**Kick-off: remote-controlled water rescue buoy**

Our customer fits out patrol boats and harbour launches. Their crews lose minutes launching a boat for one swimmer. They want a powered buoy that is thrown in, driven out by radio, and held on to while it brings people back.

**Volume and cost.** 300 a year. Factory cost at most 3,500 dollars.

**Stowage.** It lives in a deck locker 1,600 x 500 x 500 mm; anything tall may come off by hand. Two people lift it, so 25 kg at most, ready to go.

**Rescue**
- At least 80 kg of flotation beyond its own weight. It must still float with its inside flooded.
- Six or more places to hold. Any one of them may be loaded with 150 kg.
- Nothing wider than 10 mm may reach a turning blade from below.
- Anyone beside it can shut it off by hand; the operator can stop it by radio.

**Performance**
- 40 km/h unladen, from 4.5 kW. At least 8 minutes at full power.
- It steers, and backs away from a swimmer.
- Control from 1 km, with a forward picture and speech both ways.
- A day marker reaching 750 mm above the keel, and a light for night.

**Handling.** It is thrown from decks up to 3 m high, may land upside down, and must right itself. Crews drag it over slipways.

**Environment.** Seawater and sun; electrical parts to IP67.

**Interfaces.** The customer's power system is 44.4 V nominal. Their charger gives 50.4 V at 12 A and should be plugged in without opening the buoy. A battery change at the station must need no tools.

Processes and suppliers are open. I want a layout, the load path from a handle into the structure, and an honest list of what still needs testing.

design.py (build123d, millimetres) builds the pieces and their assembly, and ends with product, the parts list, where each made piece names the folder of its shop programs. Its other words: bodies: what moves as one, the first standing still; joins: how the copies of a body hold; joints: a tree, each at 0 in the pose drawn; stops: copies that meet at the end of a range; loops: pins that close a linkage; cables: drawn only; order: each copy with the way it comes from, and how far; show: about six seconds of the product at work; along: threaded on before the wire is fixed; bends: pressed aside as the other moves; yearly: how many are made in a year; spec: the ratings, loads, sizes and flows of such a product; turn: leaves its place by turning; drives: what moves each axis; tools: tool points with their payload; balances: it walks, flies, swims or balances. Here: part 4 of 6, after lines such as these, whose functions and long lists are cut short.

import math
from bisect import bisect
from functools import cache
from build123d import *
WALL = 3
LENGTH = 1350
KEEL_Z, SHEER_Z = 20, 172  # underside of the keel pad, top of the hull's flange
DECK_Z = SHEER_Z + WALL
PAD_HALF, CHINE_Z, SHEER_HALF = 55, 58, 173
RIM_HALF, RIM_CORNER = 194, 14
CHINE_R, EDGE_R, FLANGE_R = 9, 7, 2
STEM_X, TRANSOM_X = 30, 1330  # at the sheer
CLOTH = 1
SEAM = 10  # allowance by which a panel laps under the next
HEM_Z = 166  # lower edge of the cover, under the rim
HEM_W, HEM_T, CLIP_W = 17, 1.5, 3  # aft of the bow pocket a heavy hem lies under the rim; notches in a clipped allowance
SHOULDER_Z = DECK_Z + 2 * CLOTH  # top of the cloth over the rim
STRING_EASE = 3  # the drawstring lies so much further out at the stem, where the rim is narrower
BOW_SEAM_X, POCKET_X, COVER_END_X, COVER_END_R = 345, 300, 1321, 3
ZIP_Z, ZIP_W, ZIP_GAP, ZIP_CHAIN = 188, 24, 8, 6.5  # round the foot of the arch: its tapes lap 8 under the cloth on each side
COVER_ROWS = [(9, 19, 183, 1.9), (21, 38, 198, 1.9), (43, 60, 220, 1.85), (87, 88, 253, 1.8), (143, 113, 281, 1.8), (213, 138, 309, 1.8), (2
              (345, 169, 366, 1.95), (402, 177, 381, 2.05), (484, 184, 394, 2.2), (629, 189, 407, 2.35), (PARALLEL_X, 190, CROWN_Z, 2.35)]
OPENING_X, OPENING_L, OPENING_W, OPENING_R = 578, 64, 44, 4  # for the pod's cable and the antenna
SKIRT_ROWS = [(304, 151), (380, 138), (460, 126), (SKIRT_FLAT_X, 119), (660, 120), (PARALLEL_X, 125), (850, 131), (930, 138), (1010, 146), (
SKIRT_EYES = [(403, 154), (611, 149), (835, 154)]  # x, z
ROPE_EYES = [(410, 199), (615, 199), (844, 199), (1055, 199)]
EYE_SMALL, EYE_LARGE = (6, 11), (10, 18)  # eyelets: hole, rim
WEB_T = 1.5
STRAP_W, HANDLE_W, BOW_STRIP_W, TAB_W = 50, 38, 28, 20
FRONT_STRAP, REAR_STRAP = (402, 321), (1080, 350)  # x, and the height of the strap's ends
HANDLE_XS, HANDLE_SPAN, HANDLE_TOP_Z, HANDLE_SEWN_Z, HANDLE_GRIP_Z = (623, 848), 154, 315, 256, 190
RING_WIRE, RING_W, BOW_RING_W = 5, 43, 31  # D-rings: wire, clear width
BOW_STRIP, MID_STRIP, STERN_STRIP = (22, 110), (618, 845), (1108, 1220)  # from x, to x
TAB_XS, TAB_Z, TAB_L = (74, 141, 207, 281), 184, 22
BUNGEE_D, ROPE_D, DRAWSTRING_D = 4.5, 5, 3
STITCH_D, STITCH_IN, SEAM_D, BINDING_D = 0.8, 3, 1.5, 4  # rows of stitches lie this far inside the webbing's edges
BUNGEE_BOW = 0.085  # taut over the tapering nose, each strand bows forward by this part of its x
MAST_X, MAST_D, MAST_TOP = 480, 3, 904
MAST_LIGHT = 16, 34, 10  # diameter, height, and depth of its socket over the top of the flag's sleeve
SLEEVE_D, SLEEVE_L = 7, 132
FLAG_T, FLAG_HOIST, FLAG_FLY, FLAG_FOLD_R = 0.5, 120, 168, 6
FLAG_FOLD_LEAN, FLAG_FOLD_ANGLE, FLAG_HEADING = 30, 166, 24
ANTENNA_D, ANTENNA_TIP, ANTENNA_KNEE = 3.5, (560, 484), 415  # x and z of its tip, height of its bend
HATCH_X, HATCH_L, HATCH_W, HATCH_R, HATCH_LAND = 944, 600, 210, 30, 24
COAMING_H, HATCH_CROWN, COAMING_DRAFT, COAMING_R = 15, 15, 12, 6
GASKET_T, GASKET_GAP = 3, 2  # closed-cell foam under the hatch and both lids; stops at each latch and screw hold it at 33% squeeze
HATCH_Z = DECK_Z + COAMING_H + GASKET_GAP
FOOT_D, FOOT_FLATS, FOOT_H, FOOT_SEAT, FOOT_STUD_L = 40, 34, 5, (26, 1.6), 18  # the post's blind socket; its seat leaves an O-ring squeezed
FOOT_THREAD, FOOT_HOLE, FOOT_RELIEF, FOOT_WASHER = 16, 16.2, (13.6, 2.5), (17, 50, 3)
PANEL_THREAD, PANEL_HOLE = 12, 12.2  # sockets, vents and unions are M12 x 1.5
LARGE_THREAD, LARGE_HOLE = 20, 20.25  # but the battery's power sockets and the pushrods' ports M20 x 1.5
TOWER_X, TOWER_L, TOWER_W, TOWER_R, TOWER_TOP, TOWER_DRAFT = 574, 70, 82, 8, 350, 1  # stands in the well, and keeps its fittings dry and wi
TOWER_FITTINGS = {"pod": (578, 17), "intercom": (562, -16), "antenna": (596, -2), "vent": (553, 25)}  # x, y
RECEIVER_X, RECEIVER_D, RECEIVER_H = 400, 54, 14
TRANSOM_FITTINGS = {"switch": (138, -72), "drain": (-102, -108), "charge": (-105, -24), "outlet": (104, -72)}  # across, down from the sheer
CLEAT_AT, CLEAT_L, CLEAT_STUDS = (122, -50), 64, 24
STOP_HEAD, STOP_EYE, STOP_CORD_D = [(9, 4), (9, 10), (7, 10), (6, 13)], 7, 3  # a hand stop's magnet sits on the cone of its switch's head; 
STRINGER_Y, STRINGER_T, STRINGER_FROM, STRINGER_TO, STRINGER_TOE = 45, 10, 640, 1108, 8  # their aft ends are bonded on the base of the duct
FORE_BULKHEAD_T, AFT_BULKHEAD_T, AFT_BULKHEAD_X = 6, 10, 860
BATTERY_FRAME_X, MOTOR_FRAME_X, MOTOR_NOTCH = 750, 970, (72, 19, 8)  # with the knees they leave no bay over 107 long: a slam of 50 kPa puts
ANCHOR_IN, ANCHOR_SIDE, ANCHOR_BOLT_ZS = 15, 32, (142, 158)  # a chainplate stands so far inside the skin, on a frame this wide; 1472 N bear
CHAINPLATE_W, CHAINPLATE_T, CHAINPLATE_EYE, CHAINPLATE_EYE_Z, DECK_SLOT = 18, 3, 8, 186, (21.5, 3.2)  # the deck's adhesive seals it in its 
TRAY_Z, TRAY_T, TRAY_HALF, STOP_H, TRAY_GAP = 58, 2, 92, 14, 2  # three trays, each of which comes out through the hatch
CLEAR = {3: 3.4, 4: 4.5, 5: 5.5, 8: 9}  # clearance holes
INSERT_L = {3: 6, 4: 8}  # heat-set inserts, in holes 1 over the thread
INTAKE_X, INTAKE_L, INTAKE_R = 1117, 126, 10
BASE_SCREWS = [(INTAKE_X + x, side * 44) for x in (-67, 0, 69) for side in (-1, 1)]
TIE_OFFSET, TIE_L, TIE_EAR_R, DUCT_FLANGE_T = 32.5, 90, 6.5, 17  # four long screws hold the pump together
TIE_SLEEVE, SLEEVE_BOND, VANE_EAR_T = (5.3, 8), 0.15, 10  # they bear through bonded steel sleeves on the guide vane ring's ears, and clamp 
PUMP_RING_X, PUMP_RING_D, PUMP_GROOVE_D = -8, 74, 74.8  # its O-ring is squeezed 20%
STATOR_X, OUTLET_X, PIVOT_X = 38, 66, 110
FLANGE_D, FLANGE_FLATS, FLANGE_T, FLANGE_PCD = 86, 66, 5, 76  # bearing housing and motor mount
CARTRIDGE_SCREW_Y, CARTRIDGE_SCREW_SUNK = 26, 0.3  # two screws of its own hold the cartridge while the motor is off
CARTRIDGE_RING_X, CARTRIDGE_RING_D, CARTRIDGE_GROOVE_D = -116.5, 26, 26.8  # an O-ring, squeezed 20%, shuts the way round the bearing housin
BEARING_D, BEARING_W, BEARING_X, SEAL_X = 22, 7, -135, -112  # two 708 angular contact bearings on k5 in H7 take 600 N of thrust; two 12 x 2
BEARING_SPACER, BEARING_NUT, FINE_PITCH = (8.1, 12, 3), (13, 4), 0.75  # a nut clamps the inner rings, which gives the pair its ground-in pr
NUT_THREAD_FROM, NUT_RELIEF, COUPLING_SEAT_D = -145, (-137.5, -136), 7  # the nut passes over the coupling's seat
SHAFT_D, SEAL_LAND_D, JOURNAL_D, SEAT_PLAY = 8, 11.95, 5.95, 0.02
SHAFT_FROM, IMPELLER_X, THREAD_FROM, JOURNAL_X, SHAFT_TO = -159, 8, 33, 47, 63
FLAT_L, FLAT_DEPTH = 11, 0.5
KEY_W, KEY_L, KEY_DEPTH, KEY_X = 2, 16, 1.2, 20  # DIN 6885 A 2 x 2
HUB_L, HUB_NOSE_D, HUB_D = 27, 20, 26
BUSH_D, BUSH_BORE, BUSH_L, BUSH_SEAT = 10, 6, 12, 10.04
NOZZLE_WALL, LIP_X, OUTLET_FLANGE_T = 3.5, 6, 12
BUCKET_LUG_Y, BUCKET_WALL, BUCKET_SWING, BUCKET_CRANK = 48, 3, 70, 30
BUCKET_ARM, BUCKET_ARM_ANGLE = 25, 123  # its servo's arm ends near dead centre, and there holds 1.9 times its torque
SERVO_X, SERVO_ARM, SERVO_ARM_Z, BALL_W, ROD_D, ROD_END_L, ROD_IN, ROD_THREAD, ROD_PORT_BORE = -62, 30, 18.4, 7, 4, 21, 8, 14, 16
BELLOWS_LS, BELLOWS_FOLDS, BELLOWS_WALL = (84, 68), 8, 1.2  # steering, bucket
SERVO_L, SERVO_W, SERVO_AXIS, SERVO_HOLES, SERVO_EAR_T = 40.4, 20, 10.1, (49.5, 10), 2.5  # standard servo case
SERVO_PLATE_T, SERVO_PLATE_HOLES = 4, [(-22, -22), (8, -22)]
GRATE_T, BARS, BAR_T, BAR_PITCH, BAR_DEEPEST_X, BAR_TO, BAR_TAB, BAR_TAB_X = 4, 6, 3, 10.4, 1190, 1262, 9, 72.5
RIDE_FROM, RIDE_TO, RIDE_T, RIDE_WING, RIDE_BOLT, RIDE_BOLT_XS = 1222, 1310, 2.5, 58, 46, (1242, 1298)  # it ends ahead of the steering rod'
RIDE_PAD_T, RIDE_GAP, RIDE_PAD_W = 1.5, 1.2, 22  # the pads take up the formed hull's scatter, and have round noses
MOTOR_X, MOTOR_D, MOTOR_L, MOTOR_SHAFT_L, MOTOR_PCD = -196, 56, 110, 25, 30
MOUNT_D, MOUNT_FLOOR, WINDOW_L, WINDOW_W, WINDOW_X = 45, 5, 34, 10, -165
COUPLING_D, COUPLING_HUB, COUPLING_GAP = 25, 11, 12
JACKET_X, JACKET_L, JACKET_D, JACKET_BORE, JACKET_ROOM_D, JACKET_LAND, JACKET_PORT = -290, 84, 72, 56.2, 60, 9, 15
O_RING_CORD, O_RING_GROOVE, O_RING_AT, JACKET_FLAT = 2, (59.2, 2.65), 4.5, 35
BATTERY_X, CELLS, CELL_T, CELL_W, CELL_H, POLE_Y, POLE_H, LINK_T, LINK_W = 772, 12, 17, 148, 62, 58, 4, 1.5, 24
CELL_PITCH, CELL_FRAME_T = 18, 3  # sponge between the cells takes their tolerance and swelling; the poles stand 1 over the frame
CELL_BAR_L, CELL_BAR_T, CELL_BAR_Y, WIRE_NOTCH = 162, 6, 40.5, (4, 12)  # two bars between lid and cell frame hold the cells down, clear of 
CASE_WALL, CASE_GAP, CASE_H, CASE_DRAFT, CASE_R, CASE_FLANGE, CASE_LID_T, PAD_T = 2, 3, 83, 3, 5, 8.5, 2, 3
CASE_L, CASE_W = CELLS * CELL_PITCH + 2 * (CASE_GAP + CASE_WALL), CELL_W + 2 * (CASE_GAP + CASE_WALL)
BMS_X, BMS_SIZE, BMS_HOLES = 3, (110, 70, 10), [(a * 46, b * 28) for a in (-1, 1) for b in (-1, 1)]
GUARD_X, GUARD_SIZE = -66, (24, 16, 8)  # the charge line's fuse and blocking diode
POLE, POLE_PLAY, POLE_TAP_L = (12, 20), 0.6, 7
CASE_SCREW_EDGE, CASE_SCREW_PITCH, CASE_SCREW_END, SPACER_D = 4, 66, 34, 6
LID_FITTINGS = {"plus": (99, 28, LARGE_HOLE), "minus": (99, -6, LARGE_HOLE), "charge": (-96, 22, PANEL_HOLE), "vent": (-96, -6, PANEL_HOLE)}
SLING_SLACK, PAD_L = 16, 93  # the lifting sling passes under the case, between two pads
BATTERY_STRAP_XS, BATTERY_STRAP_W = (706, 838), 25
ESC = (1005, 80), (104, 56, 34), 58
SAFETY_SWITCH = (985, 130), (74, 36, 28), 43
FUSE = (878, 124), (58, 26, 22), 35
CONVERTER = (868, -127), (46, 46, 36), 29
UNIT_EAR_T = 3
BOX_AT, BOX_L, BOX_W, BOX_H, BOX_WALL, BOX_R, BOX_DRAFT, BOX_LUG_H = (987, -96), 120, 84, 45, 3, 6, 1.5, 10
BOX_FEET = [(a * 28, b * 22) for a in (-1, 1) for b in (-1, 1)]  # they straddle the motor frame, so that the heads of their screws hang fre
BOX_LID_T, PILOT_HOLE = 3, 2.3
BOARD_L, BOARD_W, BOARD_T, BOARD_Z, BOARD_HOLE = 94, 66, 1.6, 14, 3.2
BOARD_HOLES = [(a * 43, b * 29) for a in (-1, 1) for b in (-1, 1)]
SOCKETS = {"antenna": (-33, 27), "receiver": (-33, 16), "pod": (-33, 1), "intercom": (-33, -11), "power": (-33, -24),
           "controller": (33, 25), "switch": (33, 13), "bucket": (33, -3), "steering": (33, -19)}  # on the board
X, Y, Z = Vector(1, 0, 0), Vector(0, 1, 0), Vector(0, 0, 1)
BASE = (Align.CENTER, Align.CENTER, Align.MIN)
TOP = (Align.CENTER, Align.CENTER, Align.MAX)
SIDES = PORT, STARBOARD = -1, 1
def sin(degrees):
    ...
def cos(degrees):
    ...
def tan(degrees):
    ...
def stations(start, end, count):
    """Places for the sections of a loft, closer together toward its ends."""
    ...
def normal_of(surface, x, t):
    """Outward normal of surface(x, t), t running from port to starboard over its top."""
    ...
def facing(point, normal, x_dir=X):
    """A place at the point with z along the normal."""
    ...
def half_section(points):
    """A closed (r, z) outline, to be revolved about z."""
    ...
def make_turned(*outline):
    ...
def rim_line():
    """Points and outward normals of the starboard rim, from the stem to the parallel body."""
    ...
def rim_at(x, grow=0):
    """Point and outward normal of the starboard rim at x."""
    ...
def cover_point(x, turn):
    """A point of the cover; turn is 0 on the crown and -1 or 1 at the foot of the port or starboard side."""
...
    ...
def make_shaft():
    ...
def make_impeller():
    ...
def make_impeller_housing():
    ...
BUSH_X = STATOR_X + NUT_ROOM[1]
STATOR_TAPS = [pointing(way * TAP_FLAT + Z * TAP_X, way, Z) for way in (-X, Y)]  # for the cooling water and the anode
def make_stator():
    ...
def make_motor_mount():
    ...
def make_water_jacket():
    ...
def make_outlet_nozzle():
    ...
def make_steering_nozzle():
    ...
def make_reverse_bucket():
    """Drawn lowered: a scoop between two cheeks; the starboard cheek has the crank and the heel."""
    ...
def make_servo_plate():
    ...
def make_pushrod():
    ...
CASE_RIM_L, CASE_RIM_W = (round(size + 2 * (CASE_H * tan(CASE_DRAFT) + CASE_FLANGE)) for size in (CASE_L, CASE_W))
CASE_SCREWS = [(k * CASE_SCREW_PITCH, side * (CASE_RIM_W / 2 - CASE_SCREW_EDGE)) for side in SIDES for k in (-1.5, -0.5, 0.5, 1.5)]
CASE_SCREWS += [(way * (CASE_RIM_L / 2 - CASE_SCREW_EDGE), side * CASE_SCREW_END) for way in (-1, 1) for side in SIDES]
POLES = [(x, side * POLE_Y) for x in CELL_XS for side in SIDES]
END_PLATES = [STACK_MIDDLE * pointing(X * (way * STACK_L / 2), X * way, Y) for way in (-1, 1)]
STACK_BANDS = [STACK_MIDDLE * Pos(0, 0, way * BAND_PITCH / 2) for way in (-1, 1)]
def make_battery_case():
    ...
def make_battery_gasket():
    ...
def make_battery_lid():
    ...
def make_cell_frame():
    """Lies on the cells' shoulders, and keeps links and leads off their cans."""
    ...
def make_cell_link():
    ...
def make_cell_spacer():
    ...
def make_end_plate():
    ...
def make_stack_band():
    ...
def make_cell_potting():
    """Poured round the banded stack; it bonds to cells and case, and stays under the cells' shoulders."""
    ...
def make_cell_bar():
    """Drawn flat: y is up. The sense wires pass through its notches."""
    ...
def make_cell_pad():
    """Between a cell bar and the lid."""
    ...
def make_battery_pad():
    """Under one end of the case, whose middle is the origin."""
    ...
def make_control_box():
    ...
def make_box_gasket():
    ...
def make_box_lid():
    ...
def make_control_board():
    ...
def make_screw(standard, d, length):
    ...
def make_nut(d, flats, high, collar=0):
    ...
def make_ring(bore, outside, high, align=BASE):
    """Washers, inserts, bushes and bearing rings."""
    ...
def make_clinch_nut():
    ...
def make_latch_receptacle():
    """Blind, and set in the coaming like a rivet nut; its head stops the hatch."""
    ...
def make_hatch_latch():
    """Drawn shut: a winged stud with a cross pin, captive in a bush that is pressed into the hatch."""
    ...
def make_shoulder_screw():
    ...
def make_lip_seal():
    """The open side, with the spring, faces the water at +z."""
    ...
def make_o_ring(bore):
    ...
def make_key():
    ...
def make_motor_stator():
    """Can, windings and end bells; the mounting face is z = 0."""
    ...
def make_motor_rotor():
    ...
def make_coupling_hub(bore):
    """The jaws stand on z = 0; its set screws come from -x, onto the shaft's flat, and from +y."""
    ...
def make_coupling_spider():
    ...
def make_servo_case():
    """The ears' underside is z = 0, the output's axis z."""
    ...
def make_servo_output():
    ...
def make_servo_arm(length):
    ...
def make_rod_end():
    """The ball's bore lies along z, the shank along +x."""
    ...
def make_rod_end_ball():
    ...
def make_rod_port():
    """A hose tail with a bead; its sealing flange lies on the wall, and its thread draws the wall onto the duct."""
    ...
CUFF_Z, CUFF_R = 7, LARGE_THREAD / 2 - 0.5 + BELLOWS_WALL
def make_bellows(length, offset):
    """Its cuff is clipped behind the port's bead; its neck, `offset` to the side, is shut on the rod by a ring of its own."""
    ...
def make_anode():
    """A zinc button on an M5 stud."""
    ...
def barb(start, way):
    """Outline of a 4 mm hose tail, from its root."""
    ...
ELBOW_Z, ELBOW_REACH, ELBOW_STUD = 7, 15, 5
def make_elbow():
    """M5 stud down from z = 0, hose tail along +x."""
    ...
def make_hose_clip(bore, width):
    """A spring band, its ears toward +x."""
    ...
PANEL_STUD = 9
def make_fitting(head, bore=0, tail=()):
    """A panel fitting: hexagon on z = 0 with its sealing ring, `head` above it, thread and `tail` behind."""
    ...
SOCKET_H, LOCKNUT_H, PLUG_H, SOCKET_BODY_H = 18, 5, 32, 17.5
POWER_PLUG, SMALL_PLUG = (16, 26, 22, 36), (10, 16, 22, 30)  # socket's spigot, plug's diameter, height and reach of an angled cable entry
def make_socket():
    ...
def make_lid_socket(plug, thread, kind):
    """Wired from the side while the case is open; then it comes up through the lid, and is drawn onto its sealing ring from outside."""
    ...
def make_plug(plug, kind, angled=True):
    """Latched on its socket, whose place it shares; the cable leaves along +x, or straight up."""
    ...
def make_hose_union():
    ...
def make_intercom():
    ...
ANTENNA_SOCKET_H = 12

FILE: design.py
def make_antenna():
    """A sheathed whip on a screw-on base, leaning forward where it leaves the cover."""
    x, y = TOWER_FITTINGS["antenna"]
    foot = Vector(x, y, TOWER_TOP + ANTENNA_SOCKET_H)
    knee, tip = (Vector(at[0], y, at[1]) - foot for at in ((x, ANTENNA_KNEE), ANTENNA_TIP))
    with BuildPart() as antenna:
        with BuildLine() as path:
            FilletPolyline((0, 0, 0), knee, tip, radius=40)
        with BuildSketch():
            Circle(ANTENNA_D / 2)
        sweep(path=path.wire())
        with Locations(pointing(tip, knee - tip)):
            Cylinder(ANTENNA_D / 2 + 0.8, 10, align=BASE)
        revolve(half_section([(4, -6), (6, -6), (6, 14), (2, 40), (0, 40), (0, 0), (4, 0)]), Axis.Z)
    return antenna.part


def make_drawstring():
    """Laces the hem under the rim; each end rounds the stern and takes a turn on a cleat."""
    r, leg = DRAWSTRING_D / 2, CLEAT_STUDS / 2
    half = [point - normal * (HEM_W + r - STRING_EASE * max(1 - point.X / POCKET_X, 0)) + Z * (HEM_Z + HEM_T / 2) for point, normal in rim_line()[::10]]
    bow, bend = Edge.make_spline([Vector(p.X, -p.Y, p.Z) for p in half[:0:-1]] + half, [-X, X], scale=False), 4.5 + r
    edges = [bow]
    for side, cleat in zip(SIDES, CLEATS):
        out, down = Y * side, -TRANSOM.y_dir
        a, b, c, d, e = ((cleat * Pos(side * x, y, 5.5)).position for x, y in ((leg + bend, 0), (leg, -bend), (-leg, -bend), (-leg, bend), (leg - 2, bend)))
        start = bow.vertices().sort_by(Axis.Y)[side == STARBOARD].center()
        leave = Vector(TRANSOM_X - 40, start.Y, start.Z)
        corner = [Vector(TRANSOM_X - EDGE_R, side * (SHEER_HALF - EDGE_R), SHEER_Z - drop) + (X * sin(turn) + out * cos(turn)) * (EDGE_R + r + 0.5) for turn, drop in ((0, 10), (45, 13), (90, 17))]
        edges += [Edge.make_line(start, leave), Edge.make_spline([leave, *corner, a], [X, down]), Edge.make_tangent_arc(a, down, b), Edge.make_line(b, c), Edge.make_tangent_arc(c, -out, d), Edge.make_line(d, e)]
    path = Wire(edges)
    with BuildPart() as string:
        with BuildSketch(Plane(origin=path @ 0, z_dir=path % 0)):
            Circle(r)
        sweep(path=path)
    return string.part


def make_stop_magnet():
    """A cap with the magnet inside, pushed onto the switch's cone; its cord is knotted in the cross hole."""
    (rim, _), (_, seat), (foot, _), (nose, top) = STOP_HEAD
    with BuildPart() as magnet:
        add(make_turned((0, top - seat), (nose, top - seat), (foot, 0), (rim, 0), (rim, 9), (rim - 2, 11), (0, 11)))
        with Locations(pointing((0, 0, STOP_EYE), X)):
            Cylinder(STOP_CORD_D / 2 + 0.2, 4 * rim, mode=Mode.SUBTRACT)
    return magnet.part


def make_cleat():
    with BuildPart() as cleat:
        with BuildSketch(Plane.XZ):
            with Locations((0, 13)):
                SlotOverall(CLEAT_L, 6)
        extrude(amount=4, both=True)
        with GridLocations(CLEAT_STUDS, 0, 2, 1):
            Cone(5.5, 3.5, 11, align=BASE)
            Cylinder(2, 11, align=TOP)
    return cleat.part


def make_cell():
    with BuildPart() as cell:
        with BuildSketch():
            RectangleRounded(CELL_T, CELL_W, 2)
        extrude(amount=CELL_H)
        with GridLocations(0, 2 * POLE_Y, 1, 2):
            Box(*POLE, CELL_H + POLE_H, align=BASE)
        with Locations(*[(0, side * POLE_Y, CELL_H + POLE_H) for side in SIDES]):
            Cylinder(2, POLE_TAP_L, align=TOP, mode=Mode.SUBTRACT)
    return cell.part


def make_management_board():
    with BuildPart() as bms:
        Box(*BMS_SIZE, align=BASE)
        with Locations(*BMS_HOLES):
            Cylinder(1.5, 7, align=BASE, mode=Mode.SUBTRACT)
    return bms.part


LUG_L, LUG_D = 16, 9


def make_cable_lug():
    """The barrel points along +y."""
    with BuildPart() as lug:
        with BuildSketch():
            with Locations((0, 2)):
                SlotOverall(14, 10, rotation=90)
            Circle(2.15, mode=Mode.SUBTRACT)
        extrude(amount=LINK_T)
        with Locations(pointing((0, LUG_L, LUG_D / 2), Y)):
            Cylinder(LUG_D / 2, 9, align=TOP)
    return lug.part


def make_battery_strap():
    """Round the battery and under the tray."""
    high = TRAY_T + PAD_T + CASE_H + GASKET_GAP + CASE_LID_T
    with BuildPart() as strap:
        with BuildSketch(Plane.YZ):
            with Locations((0, high / 2)):
                RectangleRounded(2 * (TRAY_HALF + WEB_T), high + 2 * WEB_T, WEB_T)
                Rectangle(2 * TRAY_HALF, high, mode=Mode.SUBTRACT)
        extrude(amount=BATTERY_STRAP_W / 2, both=True)
    return strap.part


def make_battery_sling():
    """A sewn loop round the middle of the case, stuck to its underside and slack over its lid."""
    lid = CASE_H + GASKET_GAP + CASE_LID_T
    side = [(CASE_W / 2, 0), (CASE_RIM_W / 2, CASE_H - CASE_WALL), (CASE_RIM_W / 2, lid), (CASE_RIM_W / 4, lid + SLING_SLACK)]
    with BuildPart() as sling:
        with BuildSketch(Plane.YZ):
            inside = Polygon(*side, *[(-y, z) for y, z in side[::-1]], align=None)
            offset(amount=WEB_T)
            add(inside, mode=Mode.SUBTRACT)
        extrude(amount=BATTERY_STRAP_W / 2, both=True)
    return sling.part


def make_charge_guard():
    with BuildPart() as guard:
        with BuildSketch():
            RectangleRounded(*GUARD_SIZE[:2], 2)
        extrude(amount=GUARD_SIZE[2])
    return guard.part


STUD_H = 8
# terminals on top of each unit, from its middle
ESC_STUDS = {"plus": (-42, 19), "minus": (-20, 19), "u": (-44, -18), "v": (-32, -18), "w": (-20, -18)}
SWITCH_STUDS = {"in": (-26, 0), "out": (26, 0)}
FUSE_STUDS = {"in": (-18, 0), "out": (18, 0)}
ESC_TAILS = [pointing((ESC[1][0] / 2, y, 24), X) for y in (-16, 16)]


def make_unit(unit, studs=(), fins=0):
    """A potted electronic unit with two fixing ears."""
    _, (length, width, high), reach = unit
    with BuildPart() as case:
        with BuildSketch():
            RectangleRounded(length, width, 3)
        extrude(amount=high)
        with BuildSketch():
            SlotCenterToCenter(2 * reach, 12)
            with GridLocations(2 * reach, 0, 2, 1):
                Circle(CLEAR[4] / 2, mode=Mode.SUBTRACT)
        extrude(amount=UNIT_EAR_T)
        if fins:
            with Locations((length / 2, 0, high)):
                with GridLocations(0, (width - 8) / fins, 1, fins):
                    Box(0.6 * length, 3, 5, align=(Align.MAX, Align.CENTER, Align.MAX), mode=Mode.SUBTRACT)
        for x, y in studs:
            with Locations((x, y, high)):
                Cylinder(4.5, STUD_H, align=BASE)
    return case.part


def make_speed_controller():
    with BuildPart() as controller:
        add(make_unit(ESC, ESC_STUDS.values(), 8))
        add([tail * make_turned((1.25, 0), *barb(0, 1), (1.25, 11)) for tail in ESC_TAILS])
    return controller.part

def make_receiver():
    r = RECEIVER_D / 2
    return make_turned((0, 0), (r, 0), (r, 3 - RECEIVER_H), (r - 3, -RECEIVER_H), (0, -RECEIVER_H))


# ---------------------------------------------------------------- where the pieces sit

SHAFT = axial(0)
BAND = Rot(90, 0, 0)  # stands a piece up that is drawn flat
FITTINGS = [on_transom(*at) for at in TRANSOM_FITTINGS.values()] + [WATER_UNION] + [on_tower(name) for name in TOWER_FITTINGS]
CASE_TOP = BATTERY * Pos(0, 0, CASE_H)
CASE_LID = CASE_TOP * Pos(0, 0, GASKET_GAP)
SQUEEZED = Pos(0, 0, GASKET_GAP - GASKET_T)  # a foam gasket, stuck under its lid, from the face that it seals on
ON_BOX = {name: BOX * Pos(x, y, BOX_H + GASKET_GAP + BOX_LID_T) for name, (x, y) in BOX_PORTS.items()}
SMALL_SOCKETS = [on_tower("pod"), *ON_BOX.values()]
ESC_AT, SWITCH_AT, FUSE_AT = ({name: Vector(x + place[0], y + place[1], TRAY_TOP + size[2] + STUD_H) for name, place in studs.items()}
                              for ((x, y), size, _), studs in ((ESC, ESC_STUDS), (SAFETY_SWITCH, SWITCH_STUDS), (FUSE, FUSE_STUDS)))
ON_LID = {name: CASE_LID * Pos(x, y, CASE_LID_T) for name, (x, y, _) in LID_FITTINGS.items()}
PLUG_AIMS = {"plus": FUSE_AT["in"], "minus": ESC_AT["minus"], "charge": Vector(900, -50, 0)}  # where each plug's lead turns down
PLUGS = {name: facing(ON_LID[name].position, Z, aim - ON_LID[name].position) for name, aim in PLUG_AIMS.items()}
CELL_TOP = BATTERY * Pos(0, 0, CASE_WALL + CELL_H)
BMS_SCREWS = [CASE_LID * Pos(BMS_X + x, y, CASE_LID_T) for x, y in BMS_HOLES]
BMS, POLE_TOP = behind(CASE_LID * Pos(BMS_X, 0, 0), 0), CELL_TOP * Pos(0, 0, POLE_H)
GUARD = behind(CASE_LID * Pos(GUARD_X, LID_FITTINGS["charge"][1], 0), 0)
LUGS = [POLE_TOP * Pos(x, -POLE_Y, 0) for x in (CELL_XS[0], CELL_XS[-1])]
LINK_AT = [((a + b) / 2, POLE_Y * (-1) ** k) for k, (a, b) in enumerate(zip(CELL_XS, CELL_XS[1:]))]  # twelve cells in series
JACKET = axial(JACKET_X)
ELBOWS = [SHAFT * STATOR_TAPS[0] * Rot(0, 0, -90), JACKET * pointing((-JACKET_FLAT, 0, JACKET_PORT), -X, Y), JACKET * pointing((-JACKET_FLAT, 0, JACKET_L - JACKET_PORT), -X, Z)]
COUPLING_HUBS = [axial(SHAFT_FROM) * Rot(180, 0, 0), axial(MOTOR_X + MOTOR_SHAFT_L)]
SET_SCREW_L, NUT_WASHER_T, SMALL_WASHER_T, TIE_WASHER_T, SPRING_WASHER_T, BONDED_SEAL_T = 8, 1.6, 0.8, 1, 0.9, 1
SET_SCREWS = [hub * pointing(way * (bore / 2 - flat + SET_SCREW_L) - Z * (COUPLING_HUB / 2), way)
              for way, flat in ((-X, FLAT_DEPTH), (Y, 0)) for hub, bore in zip(COUPLING_HUBS, (COUPLING_SEAT_D, SHAFT_D))]
OUTLET_UNION = on_transom(*TRANSOM_FITTINGS["outlet"])
# the eight hose tails, each at its root with z toward its tip
HOSE_TAILS = [elbow * pointing((4, 0, ELBOW_Z), X, Z) for elbow in ELBOWS] + [Pos(*ESC[0], TRAY_TOP) * tail for tail in ESC_TAILS]
HOSE_TAILS += [WATER_UNION * Pos(0, 0, 4), behind(WATER_UNION, PANEL_STUD), behind(OUTLET_UNION, PANEL_STUD)]
TIE_HEADS = [JET * pointing((OUTLET_X + OUTLET_FLANGE_T, y, z), X) for y, z in TIES]
THROUGH_BOLTS = CLEAT_BOLTS + RIDE_BOLTS
MAST_HEAD, MAST_BASE = Pos(MAST_X, 0, MAST_TOP - MAST_LIGHT[2]), Pos(MAST_X, 0, DECK_Z)  # the light's foot, under which the flag hangs
ANCHOR_BOLTS = [pointing((x - CHAINPLATE_T / 2, y, z), -X) for x, y in ANCHORS for z in ANCHOR_BOLT_ZS]
HOOK_PLACES = girth(*ANCHORS[1])[1] + girth(*ANCHORS[3])[1]
FORKS = [(*strap, side) for strap in (FRONT_STRAP, REAR_STRAP) for side in SIDES]
SIDE_HANDLES = [side_handle_place(x, side) for x in HANDLE_XS for side in SIDES]
RING_PLACES = cross_strap(*FRONT_STRAP)[1] + cross_strap(*REAR_STRAP)[1] + [middle_strip()[1], end_strip(*STERN_STRIP, HANDLE_W)[1], end_strip(*BOW_STRIP[::-1], BOW_STRIP_W)[1]]
TABS = {(x, side): tab_place(x, side) for x in TAB_XS for side in SIDES}

if __name__ == "__main__":
    stringer, bar, servo_plate, pushrod, link, ride_pad = make_stringer(), make_grate_bar(), make_servo_plate(), make_pushrod(), make_cell_link(), make_ride_pad()
    stern_handle, side_loop, grip, bungee_tab = make_stern_handle(), make_side_handle(), make_grip(), make_tab()
    d_ring, eyelet, skirt_eyelet = make_d_ring(RING_W), make_eyelet(*EYE_SMALL), make_eyelet(*EYE_LARGE)
    insert = {d: make_ring(d, d + 1, length, TOP) for d, length in INSERT_L.items()}
    union, locknut, elbow, cleat = make_hose_union(), make_nut(PANEL_THREAD, 18, LOCKNUT_H), make_elbow(), make_cleat()
    inner_ring, outer_ring, seal, o_ring = make_ring(SHAFT_D, 12.5, BEARING_W), make_ring(12.6, BEARING_D, BEARING_W), make_lip_seal(), make_o_ring(MOTOR_D)
    servo_case, servo_output, rod_port, hose_clip, cuff_clip = make_servo_case(), make_servo_output(), make_rod_port(), make_hose_clip(6, 4), make_hose_clip(2 * CUFF_R, 5)
    rod_end, ball, jam_nut = make_rod_end(), make_rod_end_ball(), make_nut(ROD_D, 7, 2)
    cell, strap, receptacle, clinch_nut, pivot_screw = make_cell(), make_battery_strap(), make_latch_receptacle(), make_clinch_nut(), make_shoulder_screw()
    washer, nut, large_washer, large_nut, tie_washer = make_ring(4.3, 9, SMALL_WASHER_T), make_nut(4, 7, 3.2, 1.8), make_ring(8.4, 16, NUT_WASHER_T), make_nut(8, 13, 6.8, 2.4), make_ring(5.3, 10, TIE_WASHER_T)
    vent, socket, plug, power_locknut = make_fitting([(8, 4), (8, 8), (6, 10)]), make_socket(), make_plug(SMALL_PLUG, "small", angled=False), make_nut(LARGE_THREAD, 24, LOCKNUT_H)
    knee, chainplate, anchor_nut, snap_hook, latch = make_knee(), make_chainplate(), make_nut(5, 8, 4.7, 1.5), make_snap_hook(), make_hatch_latch()
    cell_spacer, battery_pad, tie_sleeve = make_cell_spacer(), make_battery_pad(), make_ring(*TIE_SLEEVE, OUTLET_FLANGE_T, TOP)
    spacer, spring_washer, bonded_seal = make_ring(3.2, SPACER_D, GASKET_GAP), make_ring(4.1, 7.6, SPRING_WASHER_T), make_ring(4.1, 7, BONDED_SEAL_T)
    lug, case_nut, screw = make_cable_lug(), make_nut(3, 5.5, 2.4, 1.6), cache(make_screw)
    stop_switch, stop_magnet = make_fitting(STOP_HEAD), make_stop_magnet()
    end_plate, stack_band, cell_bar, cell_pad, small_seal = make_end_plate(), make_stack_band(), make_cell_bar(), make_cell_pad(), make_ring(3.1, 6.4, BONDED_SEAL_T)
    assembly = Compound(children=[
        Location() * make_hull(),  # Hull-1
        Pos(AFT_BULKHEAD_X - AFT_BULKHEAD_T / 2, 0, 0) * Plane.YZ.location * make_aft_bulkhead(),  # Aft bulkhead-1
        Pos(STRINGER_FROM - FORE_BULKHEAD_T, 0, 0) * Plane.YZ.location * make_fore_bulkhead(),  # Fore bulkhead-1
        Plane.YZ.offset(FRAME_XS[0]).location * make_first_frame(),  # First frame-1
        Plane.YZ.offset(FRAME_XS[1]).location * make_second_frame(),  # Second frame-1
        Plane.YZ.offset(FRAME_XS[2]).location * make_third_frame(),  # Third frame-1
        Plane.YZ.offset(FRAME_XS[3]).location * make_fourth_frame(),  # Fourth frame-1
        Plane.YZ.offset(FRAME_XS[4]).location * make_fifth_frame(),  # Fifth frame-1
        Plane.YZ.offset(BATTERY_FRAME_X - FORE_BULKHEAD_T / 2).location * make_battery_frame(),  # Battery frame-1
        Plane.YZ.offset(MOTOR_FRAME_X - AFT_BULKHEAD_T / 2).location * make_motor_frame(),  # Motor frame-1
        *[place * Plane.YZ.offset(x).location * knee for x in KNEE_XS for place in (across_boat(x + FORE_BULKHEAD_T / 2), Location())],  # Knee
        *[Pos(x - CHAINPLATE_T / 2, y, 0) * Plane.YZ.location * chainplate for x, y in ANCHORS],  # Chainplate
        *[place * screw("ISO4762", 5, 20) for place in ANCHOR_BOLTS],  # Chainplate screw
        *[behind(place, CHAINPLATE_T + FORE_BULKHEAD_T) * tie_washer for place in ANCHOR_BOLTS],  # Chainplate washer
        *[behind(place, CHAINPLATE_T + FORE_BULKHEAD_T + TIE_WASHER_T) * anchor_nut for place in ANCHOR_BOLTS],  # Chainplate nut
        *[Pos(0, side * STRINGER_Y + STRINGER_T / 2, 0) * BAND * stringer for side in SIDES],  # Stringer
        *[Pos(x, y, TRAY_Z) * insert[4] for x, y in STRINGER_SCREWS],  # Stringer insert
        *[Pos(x, y, TRAY_Z) * insert[4] for x, y in BULKHEAD_SCREWS],  # Bulkhead insert
        *[place * stop_switch for place in STOP_SWITCHES],  # Magnetic switch
        *[place * Pos(0, 0, STOP_HEAD[1][1]) * stop_magnet for place in STOP_SWITCHES],  # Stop magnet
        on_transom(*TRANSOM_FITTINGS["drain"]) * make_fitting([(7, 4), (7, 8), (6, 9)]),  # Drain plug-1
        on_transom(*TRANSOM_FITTINGS["charge"]) * make_fitting([(9, 4), (9, 15), (8, 16)]),  # Charge socket-1
        *[place * union for place in (OUTLET_UNION, WATER_UNION)],  # Hose union
        *[behind(place, wall) * locknut for places, wall in ((FITTINGS, WALL), ([ON_LID["vent"]], CASE_LID_T), (ON_BOX.values(), BOX_LID_T), (STOP_SWITCHES[1:], WALL)) for place in places],  # Locknut
        *[place * socket for place in SMALL_SOCKETS],  # Socket
        *[place * plug for place in SMALL_SOCKETS],  # Plug
        *[place * cleat for place in CLEATS],  # Cleat
        *[behind(place, WALL) * washer for place in THROUGH_BOLTS],  # Washer
        *[behind(place, WALL + SMALL_WASHER_T) * nut for place in THROUGH_BOLTS],  # Nut
        JET * make_intake_duct(),  # Intake duct-1
        Pos(INTAKE_X, 0, GRATE_Z) * make_grate_frame(),  # Grate frame-1
        *[Pos(0, y + BAR_T / 2, 0) * BAND * bar for y in BAR_YS],  # Grate bar
        *[Pos(x, y, GRATE_Z) * Rot(180, 0, 0) * screw("ISO10642", 4, 16) for x, y in BASE_SCREWS],  # Grate screw
        *[place * Pos(0, 0, (RIDE_GAP - RIDE_PAD_T) / 2) * ride_pad for place in RIDE_BOLTS[::2]],  # Ride pad
        Location() * make_ride_plate(),  # Ride plate-1
        *[place * Pos(0, 0, RIDE_GAP + RIDE_T) * bonded_seal for place in RIDE_BOLTS],  # Bonded seal
        *[place * Pos(0, 0, RIDE_GAP + RIDE_T + BONDED_SEAL_T) * screw("ISO7380", 4, 16) for place in RIDE_BOLTS],  # Ride plate screw
        SHAFT * make_bearing_housing(),  # Bearing housing-1
        axial(CARTRIDGE_RING_X) * make_o_ring(CARTRIDGE_RING_D),  # Housing O-ring-1
        *[axial(BEARING_X + k * BEARING_W) * outer_ring for k in (0, 1)],  # Bearing outer ring
        *[axial(BEARING_X + k * BEARING_W) * inner_ring for k in (0, 1)],  # Bearing inner ring
        SHAFT * make_bearing_cap(),  # Bearing cap-1
        *[behind(axial(CAP_FROM) * Pos(x, y, 0), 0) * screw("ISO7380", 3, 8) for x, y in CAP_HOLES],  # Bearing cap screw
        *[JET * place * Pos(0, 0, FLANGE_T - CARTRIDGE_SCREW_SUNK) * screw("ISO10642", 4, 12) for place in CARTRIDGE_SEATS],  # Cartridge screw
        *[axial(SEAL_X + k * BEARING_W) * seal for k in (0, 1)],  # Lip seal
        SHAFT * make_shaft(),  # Shaft-1
        behind(axial(BEARING_X), 0) * make_ring(*BEARING_SPACER),  # Bearing spacer-1
        behind(axial(BEARING_X), BEARING_SPACER[2]) * make_nut(SHAFT_D, *BEARING_NUT),  # Bearing nut-1
        SHAFT * pointing((KEY_DEPTH - SHAFT_D / 2, 0, KEY_X), -X, Z) * make_key(),  # Key-1
        axial(IMPELLER_X) * Rot(0, 0, 180) * make_impeller(),  # Impeller-1
        axial(IMPELLER_X + HUB_L) * large_washer,  # Impeller washer-1
        axial(IMPELLER_X + HUB_L + NUT_WASHER_T) * large_nut,  # Impeller nut-1
        axial(PUMP_RING_X) * make_o_ring(PUMP_RING_D),  # Pump O-ring-1
        SHAFT * make_impeller_housing(),  # Impeller housing-1
        SHAFT * make_stator(),  # Guide vane ring-1
        axial(BUSH_X) * make_ring(BUSH_BORE, BUSH_D, BUSH_L),  # Tail bush-1
        *[place * elbow for place in ELBOWS],  # Hose elbow
        SHAFT * STATOR_TAPS[1] * make_anode(),  # Anode-1
        PIVOT * make_outlet_nozzle(),  # Outlet nozzle-1
        *[PIVOT * place * insert[4] for place in PIVOTS],  # Pivot insert
        *[place * tie_sleeve for place in TIE_HEADS],  # Tie sleeve
        *[place * tie_washer for place in TIE_HEADS],  # Tie washer
        *[place * Pos(0, 0, TIE_WASHER_T) * screw("ISO4762", 5, TIE_L) for place in TIE_HEADS],  # Tie screw
        PIVOT * make_steering_nozzle(),  # Steering nozzle-1
        PIVOT * Rot(0, -BUCKET_SWING, 0) * make_reverse_bucket(),  # Reverse bucket-1
        *[PIVOT * place * pivot_screw for place in PIVOTS],  # Pivot screw
        *[JET * pin * Pos(0, 0, -BALL_W / 2) * insert[3] for pin in (STEER_PIN, BUCKET_PIN)],  # Crank insert
        *[JET * place * servo_plate for place in SERVOS],  # Servo plate
        *[JET * place * Pos(0, 0, SERVO_PLATE_T) * screw("ISO4762", 4, 10) for place in SERVO_SEATS],  # Servo plate screw
        *[JET * place * servo_case for place in SERVOS],  # Servo case
        *[JET * place * Pos(x, y, SERVO_EAR_T) * screw("ISO7380", 4, 8) for place in SERVOS for x, y in SERVO_EARS],  # Servo screw
        *[JET * place * servo_output for place in SERVO_ARMS],  # Servo output
        JET * SERVO_ARMS[0] * make_servo_arm(SERVO_ARM),  # Servo arm-1
        JET * SERVO_ARMS[1] * make_servo_arm(BUCKET_ARM),  # Short servo arm-1
        *[JET * place * Pos(0, 0, SERVO_ARM_Z) * screw("ISO7380", 3, 6) for place in SERVO_ARMS],  # Servo arm screw
        *[JET * pin * Rot(0, 0, 180 * k) * rod_end for k, pin in enumerate(PINS)],  # Rod end
        *[JET * pin * ball for pin in PINS],  # Rod end ball
        *[JET * pin * Pos(0, 0, BALL_W / 2) * screw("ISO4762", 3, 12) for pin in PINS],  # Rod end screw
        *[JET * pointing(pin.position + X * (ROD_END_L - ROD_IN), X) * pushrod for pin in ARM_PINS],  # Pushrod
        *[JET * pin * Rot(0, 0, 180 * k) * pointing(X * ROD_END_L, X, Y) * jam_nut for k, pin in enumerate(PINS)],  # Jam nut
        *[JET * place * rod_port for place in ROD_PORTS],  # Rod port
        JET * ROD_PORTS[0] * make_bellows(BELLOWS_LS[0], ROD_OFFSETS[0]),  # Steering bellows-1
        JET * ROD_PORTS[1] * make_bellows(BELLOWS_LS[1], ROD_OFFSETS[1]),  # Bucket bellows-1
        *[JET * place * Pos(0, 0, CUFF_Z + 3) * Rot(0, 0, 90 * way) * cuff_clip for place, way in zip(ROD_PORTS, (1, -1))],  # Cuff clip
        COUPLING_HUBS[0] * make_coupling_hub(COUPLING_SEAT_D),  # Shaft coupling hub-1
        COUPLING_HUBS[1] * make_coupling_hub(SHAFT_D),  # Coupling hub-1
        COUPLING_HUBS[1] * make_coupling_spider(),  # Coupling spider-1
        *[place * screw("ISO4026", 4, SET_SCREW_L) for place in SET_SCREWS],  # Set screw
        SHAFT * make_motor_mount(),  # Motor mount-1
        *[JET * place * Pos(0, 0, 2 * FLANGE_T) * screw("ISO4762", 4, 16) for place in FLANGE_SEATS],  # Mount screw
        axial(MOTOR_X) * make_motor_stator(),  # Motor stator-1
        axial(MOTOR_X) * make_motor_rotor(),  # Motor rotor-1
        *[axial(MOTOR_X + MOUNT_FLOOR) * Pos(x, y, 0) * screw("ISO4762", 4, 12) for x, y in MOTOR_HOLES],  # Motor screw
        JACKET * make_water_jacket(),  # Water jacket-1
        *[JACKET * Pos(0, 0, z) * o_ring for z in (O_RING_AT, JACKET_L - O_RING_AT)],  # O-ring
        Pos(0, 0, TRAY_Z) * make_tray(),  # Tray-1
        Pos(0, 0, TRAY_Z) * make_port_tray(),  # Port tray-1
        Pos(0, 0, TRAY_Z) * make_starboard_tray(),  # Starboard tray-1
        *[Pos(x, y, TRAY_Z) * Rot(180, 0, 0) * clinch_nut for x, y in UNIT_SCREWS],  # Clinch nut
        *[Pos(x, y, TRAY_TOP) * screw("ISO7380", 4, 10) for x, y in SIDE_SCREWS + BATTERY_SCREWS],  # Tray screw
        Pos(*ESC[0], TRAY_TOP) * make_speed_controller(),  # Speed controller-1
        Pos(*SAFETY_SWITCH[0], TRAY_TOP) * make_unit(SAFETY_SWITCH, SWITCH_STUDS.values()),  # Safety switch-1
        Pos(*FUSE[0], TRAY_TOP) * make_unit(FUSE, FUSE_STUDS.values()),  # Fuse-1
        Pos(*CONVERTER[0], TRAY_TOP) * make_unit(CONVERTER, fins=6),  # Converter-1
        *[Pos(x, y, TRAY_TOP + UNIT_EAR_T) * screw("ISO7380", 4, 8) for x, y in UNIT_SCREWS],  # Unit screw
        *[tail * Pos(0, 0, 5) * hose_clip for tail in HOSE_TAILS],  # Hose clip
        BOX * make_control_box(),  # Control box-1
        *[behind(BOX * Pos(x, y, 0), TRAY_T) * screw("TAPPING", 2.9, 9.5) for x, y in BOX_FEET],  # Box foot screw
        BOX * Pos(0, 0, BOARD_Z) * make_control_board(),  # Control board-1
        *[BOX * Pos(x, y, BOARD_Z + BOARD_T) * screw("TAPPING", 2.9, 9.5) for x, y in BOARD_HOLES],  # Board screw

        BOX * Pos(0, 0, BOX_H) * SQUEEZED * make_box_gasket(),  # Box gasket-1
        BOX * Pos(0, 0, BOX_H + GASKET_GAP) * make_box_lid(),  # Box lid-1
        *[BOX * Pos(x, y, BOX_H + GASKET_GAP + BOX_LID_T) * screw("TAPPING", 2.9, 13) for x, y in BOX_SCREWS],  # Box lid screw
        *[Pos(BATTERY_X, 0, TRAY_TOP) * Rot(0, 0, turn) * battery_pad for turn in (0, 180)],  # Battery pad
        CASE_TOP * Rot(180, 0, 0) * make_battery_case(),  # Battery case-1
        *[BATTERY * Pos(x, 0, CASE_WALL) * cell for x in CELL_XS],  # Cell
        *[BATTERY * Pos(x + CELL_T / 2, 0, CASE_WALL + CELL_H / 2) * Plane.YZ.location * cell_spacer for x in CELL_XS[:-1]],  # Cell spacer
        *[BATTERY * place * end_plate for place in END_PLATES],  # End plate
        *[BATTERY * place * stack_band for place in STACK_BANDS],  # Stack band
        BATTERY * make_cell_potting(),  # Cell potting-1
        CELL_TOP * make_cell_frame(),  # Cell frame-1
        *[CELL_TOP * Pos(0, side * CELL_BAR_Y + CELL_BAR_T / 2, CELL_FRAME_T) * BAND * cell_bar for side in SIDES],  # Cell bar
        BMS * make_management_board(),  # Management board-1
        GUARD * make_charge_guard(),  # Charge guard-1
        *[place * small_seal for place in BMS_SCREWS],  # Management seal
        *[place * Pos(0, 0, BONDED_SEAL_T) * screw("ISO7380", 3, 8) for place in BMS_SCREWS],  # Management screw
        *[POLE_TOP * Pos(x, y, 0) * link for x, y in LINK_AT],  # Cell link
        *[place * lug for place in LUGS],  # Cable lug
        *[POLE_TOP * Pos(x, y, LINK_T) * spring_washer for x, y in POLES],  # Pole washer
        *[POLE_TOP * Pos(x, y, LINK_T + SPRING_WASHER_T) * screw("ISO7380", 4, 8) for x, y in POLES],  # Pole screw
        CASE_TOP * SQUEEZED * make_battery_gasket(),  # Battery gasket-1
        *[CASE_TOP * Pos(x, y, 0) * spacer for x, y in CASE_SCREWS],  # Case spacer
        *[CASE_TOP * Pos(0, side * CELL_BAR_Y, 0) * SQUEEZED * cell_pad for side in SIDES],  # Cell pad
        CASE_LID * make_battery_lid(),  # Battery lid-1
        PLUGS["plus"] * make_lid_socket(POWER_PLUG, LARGE_THREAD, "plus"),  # Plus socket-1
        PLUGS["plus"] * make_plug(POWER_PLUG, "plus"),  # Plus plug-1
        PLUGS["minus"] * make_lid_socket(POWER_PLUG, LARGE_THREAD, "minus"),  # Minus socket-1
        PLUGS["minus"] * make_plug(POWER_PLUG, "minus"),  # Minus plug-1
        *[ON_LID[name] * power_locknut for name in ("plus", "minus")],  # Power locknut
        PLUGS["charge"] * make_lid_socket(SMALL_PLUG, PANEL_THREAD, "small"),  # Battery socket-1
        PLUGS["charge"] * make_plug(SMALL_PLUG, "small"),  # Battery plug-1
        ON_LID["charge"] * locknut,  # Battery locknut-1
        *[behind(CASE_TOP * Pos(x, y, 0), CASE_WALL) * screw("ISO7380", 3, 12) for x, y in CASE_SCREWS],  # Case screw
        *[CASE_LID * Pos(x, y, CASE_LID_T) * case_nut for x, y in CASE_SCREWS],  # Case nut
        *[Pos(x, 0, TRAY_Z) * strap for x in BATTERY_STRAP_XS],  # Battery strap
        BATTERY * make_battery_sling(),  # Battery sling-1
        Location() * make_deck(),  # Deck-1
        *[Pos(x, y, DECK_Z + COAMING_H) * receptacle for x, y in LATCHES],  # Latch receptacle
        Pos(TOWER_X, 0, DECK_Z) * make_tower(),  # Tower-1
        on_tower("intercom") * make_intercom(),  # Intercom-1
        on_tower("antenna") * make_fitting([(4, 4), (4, ANTENNA_SOCKET_H)]),  # Antenna socket-1
        *[place * vent for place in (on_tower("vent"), ON_LID["vent"])],  # Vent
        Pos(RECEIVER_X, 0, SHEER_Z) * make_receiver(),  # Satellite receiver-1
        MAST_BASE * make_mast_foot(),  # Mast foot-1
        MAST_BASE * Pos(0, 0, FOOT_SEAT[1] / 2) * make_o_ring(FOOT_SEAT[0]),  # Foot O-ring-1
        behind(MAST_BASE, WALL) * make_ring(*FOOT_WASHER),  # Foot washer-1
        behind(MAST_BASE, WALL + FOOT_WASHER[2]) * make_nut(FOOT_THREAD, 24, 8),  # Foot nut-1
        MAST_BASE * Pos(0, 0, FOOT_H) * make_mast_post(),  # Mast post-1
        Pos(HATCH_X, 0, HATCH_Z - (GASKET_GAP + GASKET_T) / 2) * make_hatch_gasket(),  # Hatch gasket-1
        Pos(HATCH_X, 0, HATCH_Z) * make_hatch(),  # Hatch-1
        *[Pos(x, y, HATCH_Z + WALL) * latch for x, y in LATCHES],  # Hatch latch
        Location() * make_float_base(),  # Float base-1
        Location() * make_float(),  # Float-1
        Location() * make_float_core(),  # Float core-1
        Location() * make_bow_panel(),  # Bow panel-1
        Location() * make_back_panel(),  # Back panel-1
        pointing((COVER_END_X, 0, 0), -X, -Y) * make_stern_panel(),  # Stern panel-1
        Location() * make_zip(),  # Zip-1
        Location() * make_rim_band(),  # Rim band-1
        Location() * make_bow_pocket(),  # Bow pocket-1
        Location() * make_drawstring(),  # Drawstring-1
        Pos(0, 0, HEM_Z) * make_hem(),  # Hem-1
        Location() * make_front_girth(),  # Front girth-1
        Location() * make_rear_girth(),  # Rear girth-1
        *[place * snap_hook for place in HOOK_PLACES],  # Snap hook
        Location() * make_port_skirt(),  # Port skirt-1
        Location() * make_starboard_skirt(),  # Starboard skirt-1
        *[place * eyelet for place in COVER_EYES + POCKET_EYES],  # Eyelet
        *[place * skirt_eyelet for side in SIDES for place in skirt_eyes(side)],  # Skirt eyelet
        Location() * make_front_strap(),  # Front strap-1
        Location() * make_rear_strap(),  # Rear strap-1
        Location() * make_port_bow_handle(),  # Port bow handle-1
        Location() * make_starboard_bow_handle(),  # Starboard bow handle-1
        *[place * stern_handle for place in (Location(), across_boat(REAR_STRAP[0]))],  # Stern handle
        *[place * side_loop for place in SIDE_HANDLES],  # Side handle
        *[place * grip for place in [fork_handle(*fork)[1] for fork in FORKS] + [handle * side_handle()[1] for handle in SIDE_HANDLES]],  # Grip
        Location() * make_bow_strip(),  # Bow strip-1
        Location() * make_middle_strip(),  # Middle strip-1
        Location() * make_stern_strip(),  # Stern strip-1
        *[place * d_ring for place in RING_PLACES[:-1]],  # D-ring
        RING_PLACES[-1] * make_d_ring(BOW_RING_W),  # Bow ring-1
        *[place * bungee_tab for place in TABS.values()],  # Bungee tab
        POD * make_pod_sleeve(),  # Pod sleeve-1
        POD * make_camera(),  # Camera-1
        POD * make_strobe_ring(),  # Strobe-1
        POD * make_pod_flap(),  # Pod flap-1
        Pos(*TOWER_FITTINGS["antenna"], TOWER_TOP + ANTENNA_SOCKET_H) * make_antenna(),  # Antenna-1
        Pos(MAST_X, 0, MAST_FOOT) * make_mast(),  # Mast-1
        MAST_HEAD * Pos(0, 0, MAST_LIGHT[2]) * make_flag_sleeve(),  # Flag sleeve-1
        MAST_HEAD * make_mast_light(),  # Mast light-1
        MAST_HEAD * Rot(0, 0, FLAG_HEADING) * Pos(0, (SLEEVE_D + FLAG_T) / 2, -1) * make_flag(),  # Flag-1
    ])


# ---------------------------------------------------------------- cords, hoses and cables


def xyz(vector):
    return [round(v, 2) for v in Vector(vector)]


def at(place, x=0, y=0, z=0):
    return (place * Pos(x, y, z)).position


def lead(d, finish, *corners):
    """A cable or hose along these corners, each bent to a little over three diameters."""
    corners = [Vector(corner) for corner in corners]
    ways = [(b - a).normalized() for a, b in zip(corners, corners[1:])]
    through = [(corners[0], ways[0])]
    for corner, before, after in zip(corners[1:], ways, ways[1:]):
        setback = 3.1 * d * tan(before.get_angle(after) / 2) + 0.2
        through += [(corner - before * setback, before), (corner + after * setback, after)]
    return {"d": d, "finish": finish, "through": [["hull", xyz(point), xyz(way)] for point, way in through + [(corners[-1], ways[-1])]]}


def cord(d, finish, points):
    return {"d": d, "finish": finish, "through": [["hull", xyz(point)] for point in points]}


def over_cover(start, end, lift, count):
    """Points of a taut cord between two (x, turn) of the cover, without the two."""
    bow = BUNGEE_BOW * (start[0] + end[0]) / 2 if start[1] * end[1] < 0 else 0
    return [on_cover(start[0] + (end[0] - start[0]) * t - bow * sin(180 * t), start[1] + (end[1] - start[1]) * t, lift) for t in (k / count for k in range(1, count))]


NOSE, OVER_RING = (COVER_ROWS[0][0] + 9, 0), BUNGEE_D + RING_WIRE + 3
KNOT = on_cover(*NOSE, OVER_RING)


def bungee():
    """Laced like a shoe from the nose ring aft and back."""
    turns = [(x, (-1) ** (k + 1)) for k, x in enumerate(TAB_XS)]
    route = turns + [(x, -side) for x, side in turns[::-1]]
    points, last = [], NOSE
    for k, (x, side) in enumerate(route):
        aft = 1 if k < len(TAB_XS) else -1
        eye, head = TABS[x, side] * tab()[1], turn_at(x, TAB_Z + TAB_L, side)
        ends = sorted((at(eye, 1, y * (TAB_W / 2 + 1)) for y in (-1, 1)), key=lambda point: aft * point.X)
        points += over_cover(last, (ends[0].X - aft * 4, head), BUNGEE_D / 2 + (0.5 if aft > 0 else 2.5), 10 if k else 4) + [ends[0], eye.position, ends[1]]
        last = (ends[1].X + aft * 4, head)
    tails, crest = [KNOT + Vector(-12, side * 5, 9) for side in SIDES], over_cover(last, NOSE, OVER_RING - 1, 4)[-1]
    return [tails[0], KNOT - Y * 2, Vector(crest.X, -crest.Y, crest.Z), *points[1:], *over_cover(last, NOSE, BUNGEE_D / 2 + 0.5, 4)[:-1], crest, KNOT + Y * 2, tails[1]]


def hem_ropes(side):
    """The hem rope's lengths outside the cover: from the pocket to the first eyelet, between the next two, and from the last round the stern to its cleat."""
    eyes, r = COVER_EYES[:4] if side == PORT else COVER_EYES[4:8], ROPE_D / 2 + 0.5
    out_of = lambda eye: [at(eye, z=-CLOTH), at(eye, z=r)]
    on_side = lambda x, z: on_cover(x, turn_at(x, z, side), r)
    on_pocket = lambda x, turn: pocket_point(x, -side * turn) + normal_of(pocket_point, x, -side * turn) * r
    on_rim = lambda x, z, out=r: Vector(x, side * rim_at(x, HEM_T + 2 * CLOTH + out)[0].Y, z)
    (first, _), (second, z), (third, _), (last, _) = ROPE_EYES
    bow = out_of(POCKET_EYES[side == STARBOARD]) + [on_pocket(200, 0.45), on_pocket(245, 0.72), on_rim(300, HEM_Z - 2), on_rim(345, DECK_Z + 2, 0), on_side(first - 22, z - 6)] + out_of(eyes[0])[::-1]
    middle = out_of(eyes[1]) + [on_side(second + (third - second) * k / 4, z - 3) for k in (1, 2, 3)] + out_of(eyes[2])[::-1]
    stern = out_of(eyes[3]) + [on_side(last + 40, z - 5), on_rim(1160, SHOULDER_Z + 2, 0), on_rim(1215, HEM_Z - 1), on_rim(1270, HEM_Z - 4, -2), on_rim(1322, HEM_Z - 4, -10)]
    cleat = CLEATS[side == STARBOARD]
    stern += [on_rim(TRANSOM_X + r, HEM_Z - 8, -26)] + [at(cleat, side * x * (CLEAT_STUDS / 2 + 10), y, 7) for x, y in ((1, 2), (0.7, -10), (-0.7, -10), (-1, 0), (-0.6, 10))]
    return [bow, middle, stern]


def stop_cord(side):
    """Its lengths outside the skirt: from the first eyelet, behind which it is knotted, to the second, and from the third round the stern to its magnet."""
    eyes, r, place = skirt_eyes(side), STOP_CORD_D / 2 + 2, STOP_SWITCHES[side == PORT]
    out_of = lambda eye: [at(eye, z=-CLOTH), at(eye, z=r)]

    def on_skirt(x, z):
        point, normal = skirt_point(x, z, side)
        return point + normal * (CLOTH / 2 + r)

    (first, high), (second, low), (third, start) = SKIRT_EYES
    bow = out_of(eyes[0]) + [on_skirt(first + (second - first) * t, high + (low - high) * t) for t in (0.25, 0.5, 0.75)] + out_of(eyes[1])[::-1]
    leave, corner, eye = on_skirt(third + 150, start - 16), at(place, side * 33, 12, -7), STOP_HEAD[1][1] + STOP_EYE
    stern = out_of(eyes[2]) + [on_skirt(third + 50, start - 3), on_skirt(third + 100, start - 8)] + [leave + (corner - leave) * t for t in (0, 0.35, 0.7, 0.95, 1)]
    stern += [at(place, side * x, y, z) for x, y, z in ((30.5, 10, -0.5), (14, 1.5, eye - 1.5), (9, 0, eye), (0, 0, eye))]
    return [bow, stern]


def rim_piping():
    """Guards the lower edge of the rim round the stern, from skirt to skirt."""
    start, corner, r = SKIRT_ROWS[-1][0], Vector(LENGTH - 1 - RIM_CORNER, RIM_HALF - RIM_CORNER, HEM_Z + BINDING_D / 2), RIM_CORNER + HEM_T + CLOTH
    side = [Vector(x, corner.Y + r, corner.Z) for x in stations(start, corner.X, 6)] + [corner + Vector(sin(a), cos(a), 0) * r for a in (30, 60)]
    side += [Vector(corner.X + r, y, corner.Z) for y in stations(corner.Y, 0, 6)[:-1]]
    return [Vector(p.X, -p.Y, p.Z) for p in side] + side[::-1]


def stitched(rungs, place=Location()):
    """A box of stitches on the outer face of these rungs of a band."""
    left, right = ([at(place, *(a + (b - a).normalized() * STITCH_IN + normal * (WEB_T / 2))) for a, b, normal in side] for side in (rungs, [(b, a, n) for a, b, n in rungs[::-1]]))
    for row in (left, right):
        row[0], row[-1] = (row[end] + (row[inner] - row[end]).normalized() * STITCH_IN / 2 for end, inner in ((0, 1), (-1, -2)))
    ring = left + right + left[:1]
    return [a + (b - a) * t for a, b in zip(ring, ring[1:]) for t in ((0, 0.06, 0.94) if (b - a).length > 20 else (0,))] + ring[-1:]


def rungs_of(zones):
    """Both ends and the middle of each fold."""
    return [zones[0][0][0], *[rungs[k] for rungs, fold in zones if fold for k in (0, len(rungs) // 2, -1)], zones[-1][0][-1]]


def stitching():
    """Each leg of a handle down to where it hangs free, and the straps and strips up to their loops."""
    stern, boxes = fork_handle(*REAR_STRAP, PORT)[0], []
    handles = [(fork_handle(*FRONT_STRAP, side)[0], Location()) for side in SIDES] + [(stern, Location()), (stern, across_boat(REAR_STRAP[0]))]
    boxes += [stitched(rungs_of(leg[2:]), place) for legs, place in handles for leg in legs]
    boxes += [stitched(rungs, place) for place in SIDE_HANDLES for leg in side_handle()[0] for rungs in (rungs_of(leg)[:3], rungs_of(leg)[2:])]
    strips = [end_strip(*STERN_STRIP, HANDLE_W), end_strip(*BOW_STRIP[::-1], BOW_STRIP_W), middle_strip()]
    for zones, rings in [cross_strap(*FRONT_STRAP), cross_strap(*REAR_STRAP), *[(zones, [ring]) for zones, ring in strips]]:
        outer = [(a, b, normal) for a, b, normal in rungs_of(zones) if normal.Z > 0.2 and all(((a + b) / 2 - ring.position).length > 4 * RING_WIRE for ring in rings)]
        boxes.append(stitched(outer))
    return boxes


def over_arch(x, foot):
    return [cover_point(x, k / 12 * turn_at(x, foot, STARBOARD)) for k in range(-12, 13)]


def seams():
    """Over the arch behind the bow panel, round the bow under the tabs, ahead of the stern's piping, and along the zip."""
    foot = TAB_Z - 2
    bow = [cover_point(x, turn_at(x, foot, STARBOARD)) for x in stations(COVER_ROWS[0][0] + 3, POCKET_X, 14)]
    rows = [[cover_point(x, turn_at(x, ZIP_Z + ZIP_GAP / 2 + STITCH_IN / 2, side)) for x in stations(BOW_SEAM_X, COVER_END_X, 16)] for side in SIDES]
    return [over_arch(BOW_SEAM_X, foot), [Vector(p.X, -p.Y, p.Z) for p in bow[::-1]] + bow, over_arch(COVER_END_X - SEAM + STITCH_IN, ZIP_Z + ZIP_W / 2), *rows]


def opening_edge():
    edge = RectangleRounded(OPENING_L, OPENING_W, OPENING_R).wire()
    return [Vector(OPENING_X + p.X, p.Y, cover_point(OPENING_X + p.X, 0).Z - CLOTH) for p in (edge @ (k / 32) for k in range(33))]


def coil(start, end, radius, pitch):
    """Points of a cord wound round the line from start to end."""
    line, count = pointing(start, end - start), round(8 * (end - start).length / pitch)
    return [at(line, radius * cos(45 * k), radius * sin(45 * k), pitch * k / 8) for k in range(count + 1)]


def above(point, z):
    return Vector(point.X, point.Y, z)


def onto_box(name, z):
    """Down from this height into one of the plugs on the control box."""
    plug = at(ON_BOX[name], z=PLUG_H)
    return [above(plug, z), plug]


def pigtail(name):
    """From a socket of the box's lid across to the board, long enough to let the lid be lifted and tilted."""
    tail, plug = at(ON_BOX[name], z=-PANEL_STUD), at(BOX, *SOCKETS[name], BOARD_Z + BOARD_T)
    return [tail, above(tail, (tail.Z + plug.Z) / 2), above(plug, (tail.Z + plug.Z) / 2), plug]


def from_bow(name, start, y, z):
    """Aft along the port side of the battery, to the control box."""
    return [*start, (STRINGER_FROM - 25, y, 135), (CONVERTER[0][0], y, z), *onto_box(name, z)]


def from_tower(name):
    foot = at(on_tower(name), z=-PANEL_STUD)
    return [foot, above(foot, 135)]


def into_transom(name, reach=PANEL_STUD):
    place = on_transom(*TRANSOM_FITTINGS[name])
    return [at(place, z=-70), at(place, z=-reach)]


def from_plug(name, plug):
    """Level from one of the battery's plugs to where its lead turns down."""
    entry = at(PLUGS[name], plug[3], 0, plug[2])
    return [entry, above(PLUG_AIMS[name], entry.Z)]


def servo_lead(servo):
    return [at(JET * servo, SERVO_AXIS - SERVO_L - out, 0, -22) for out in (13, 0)]
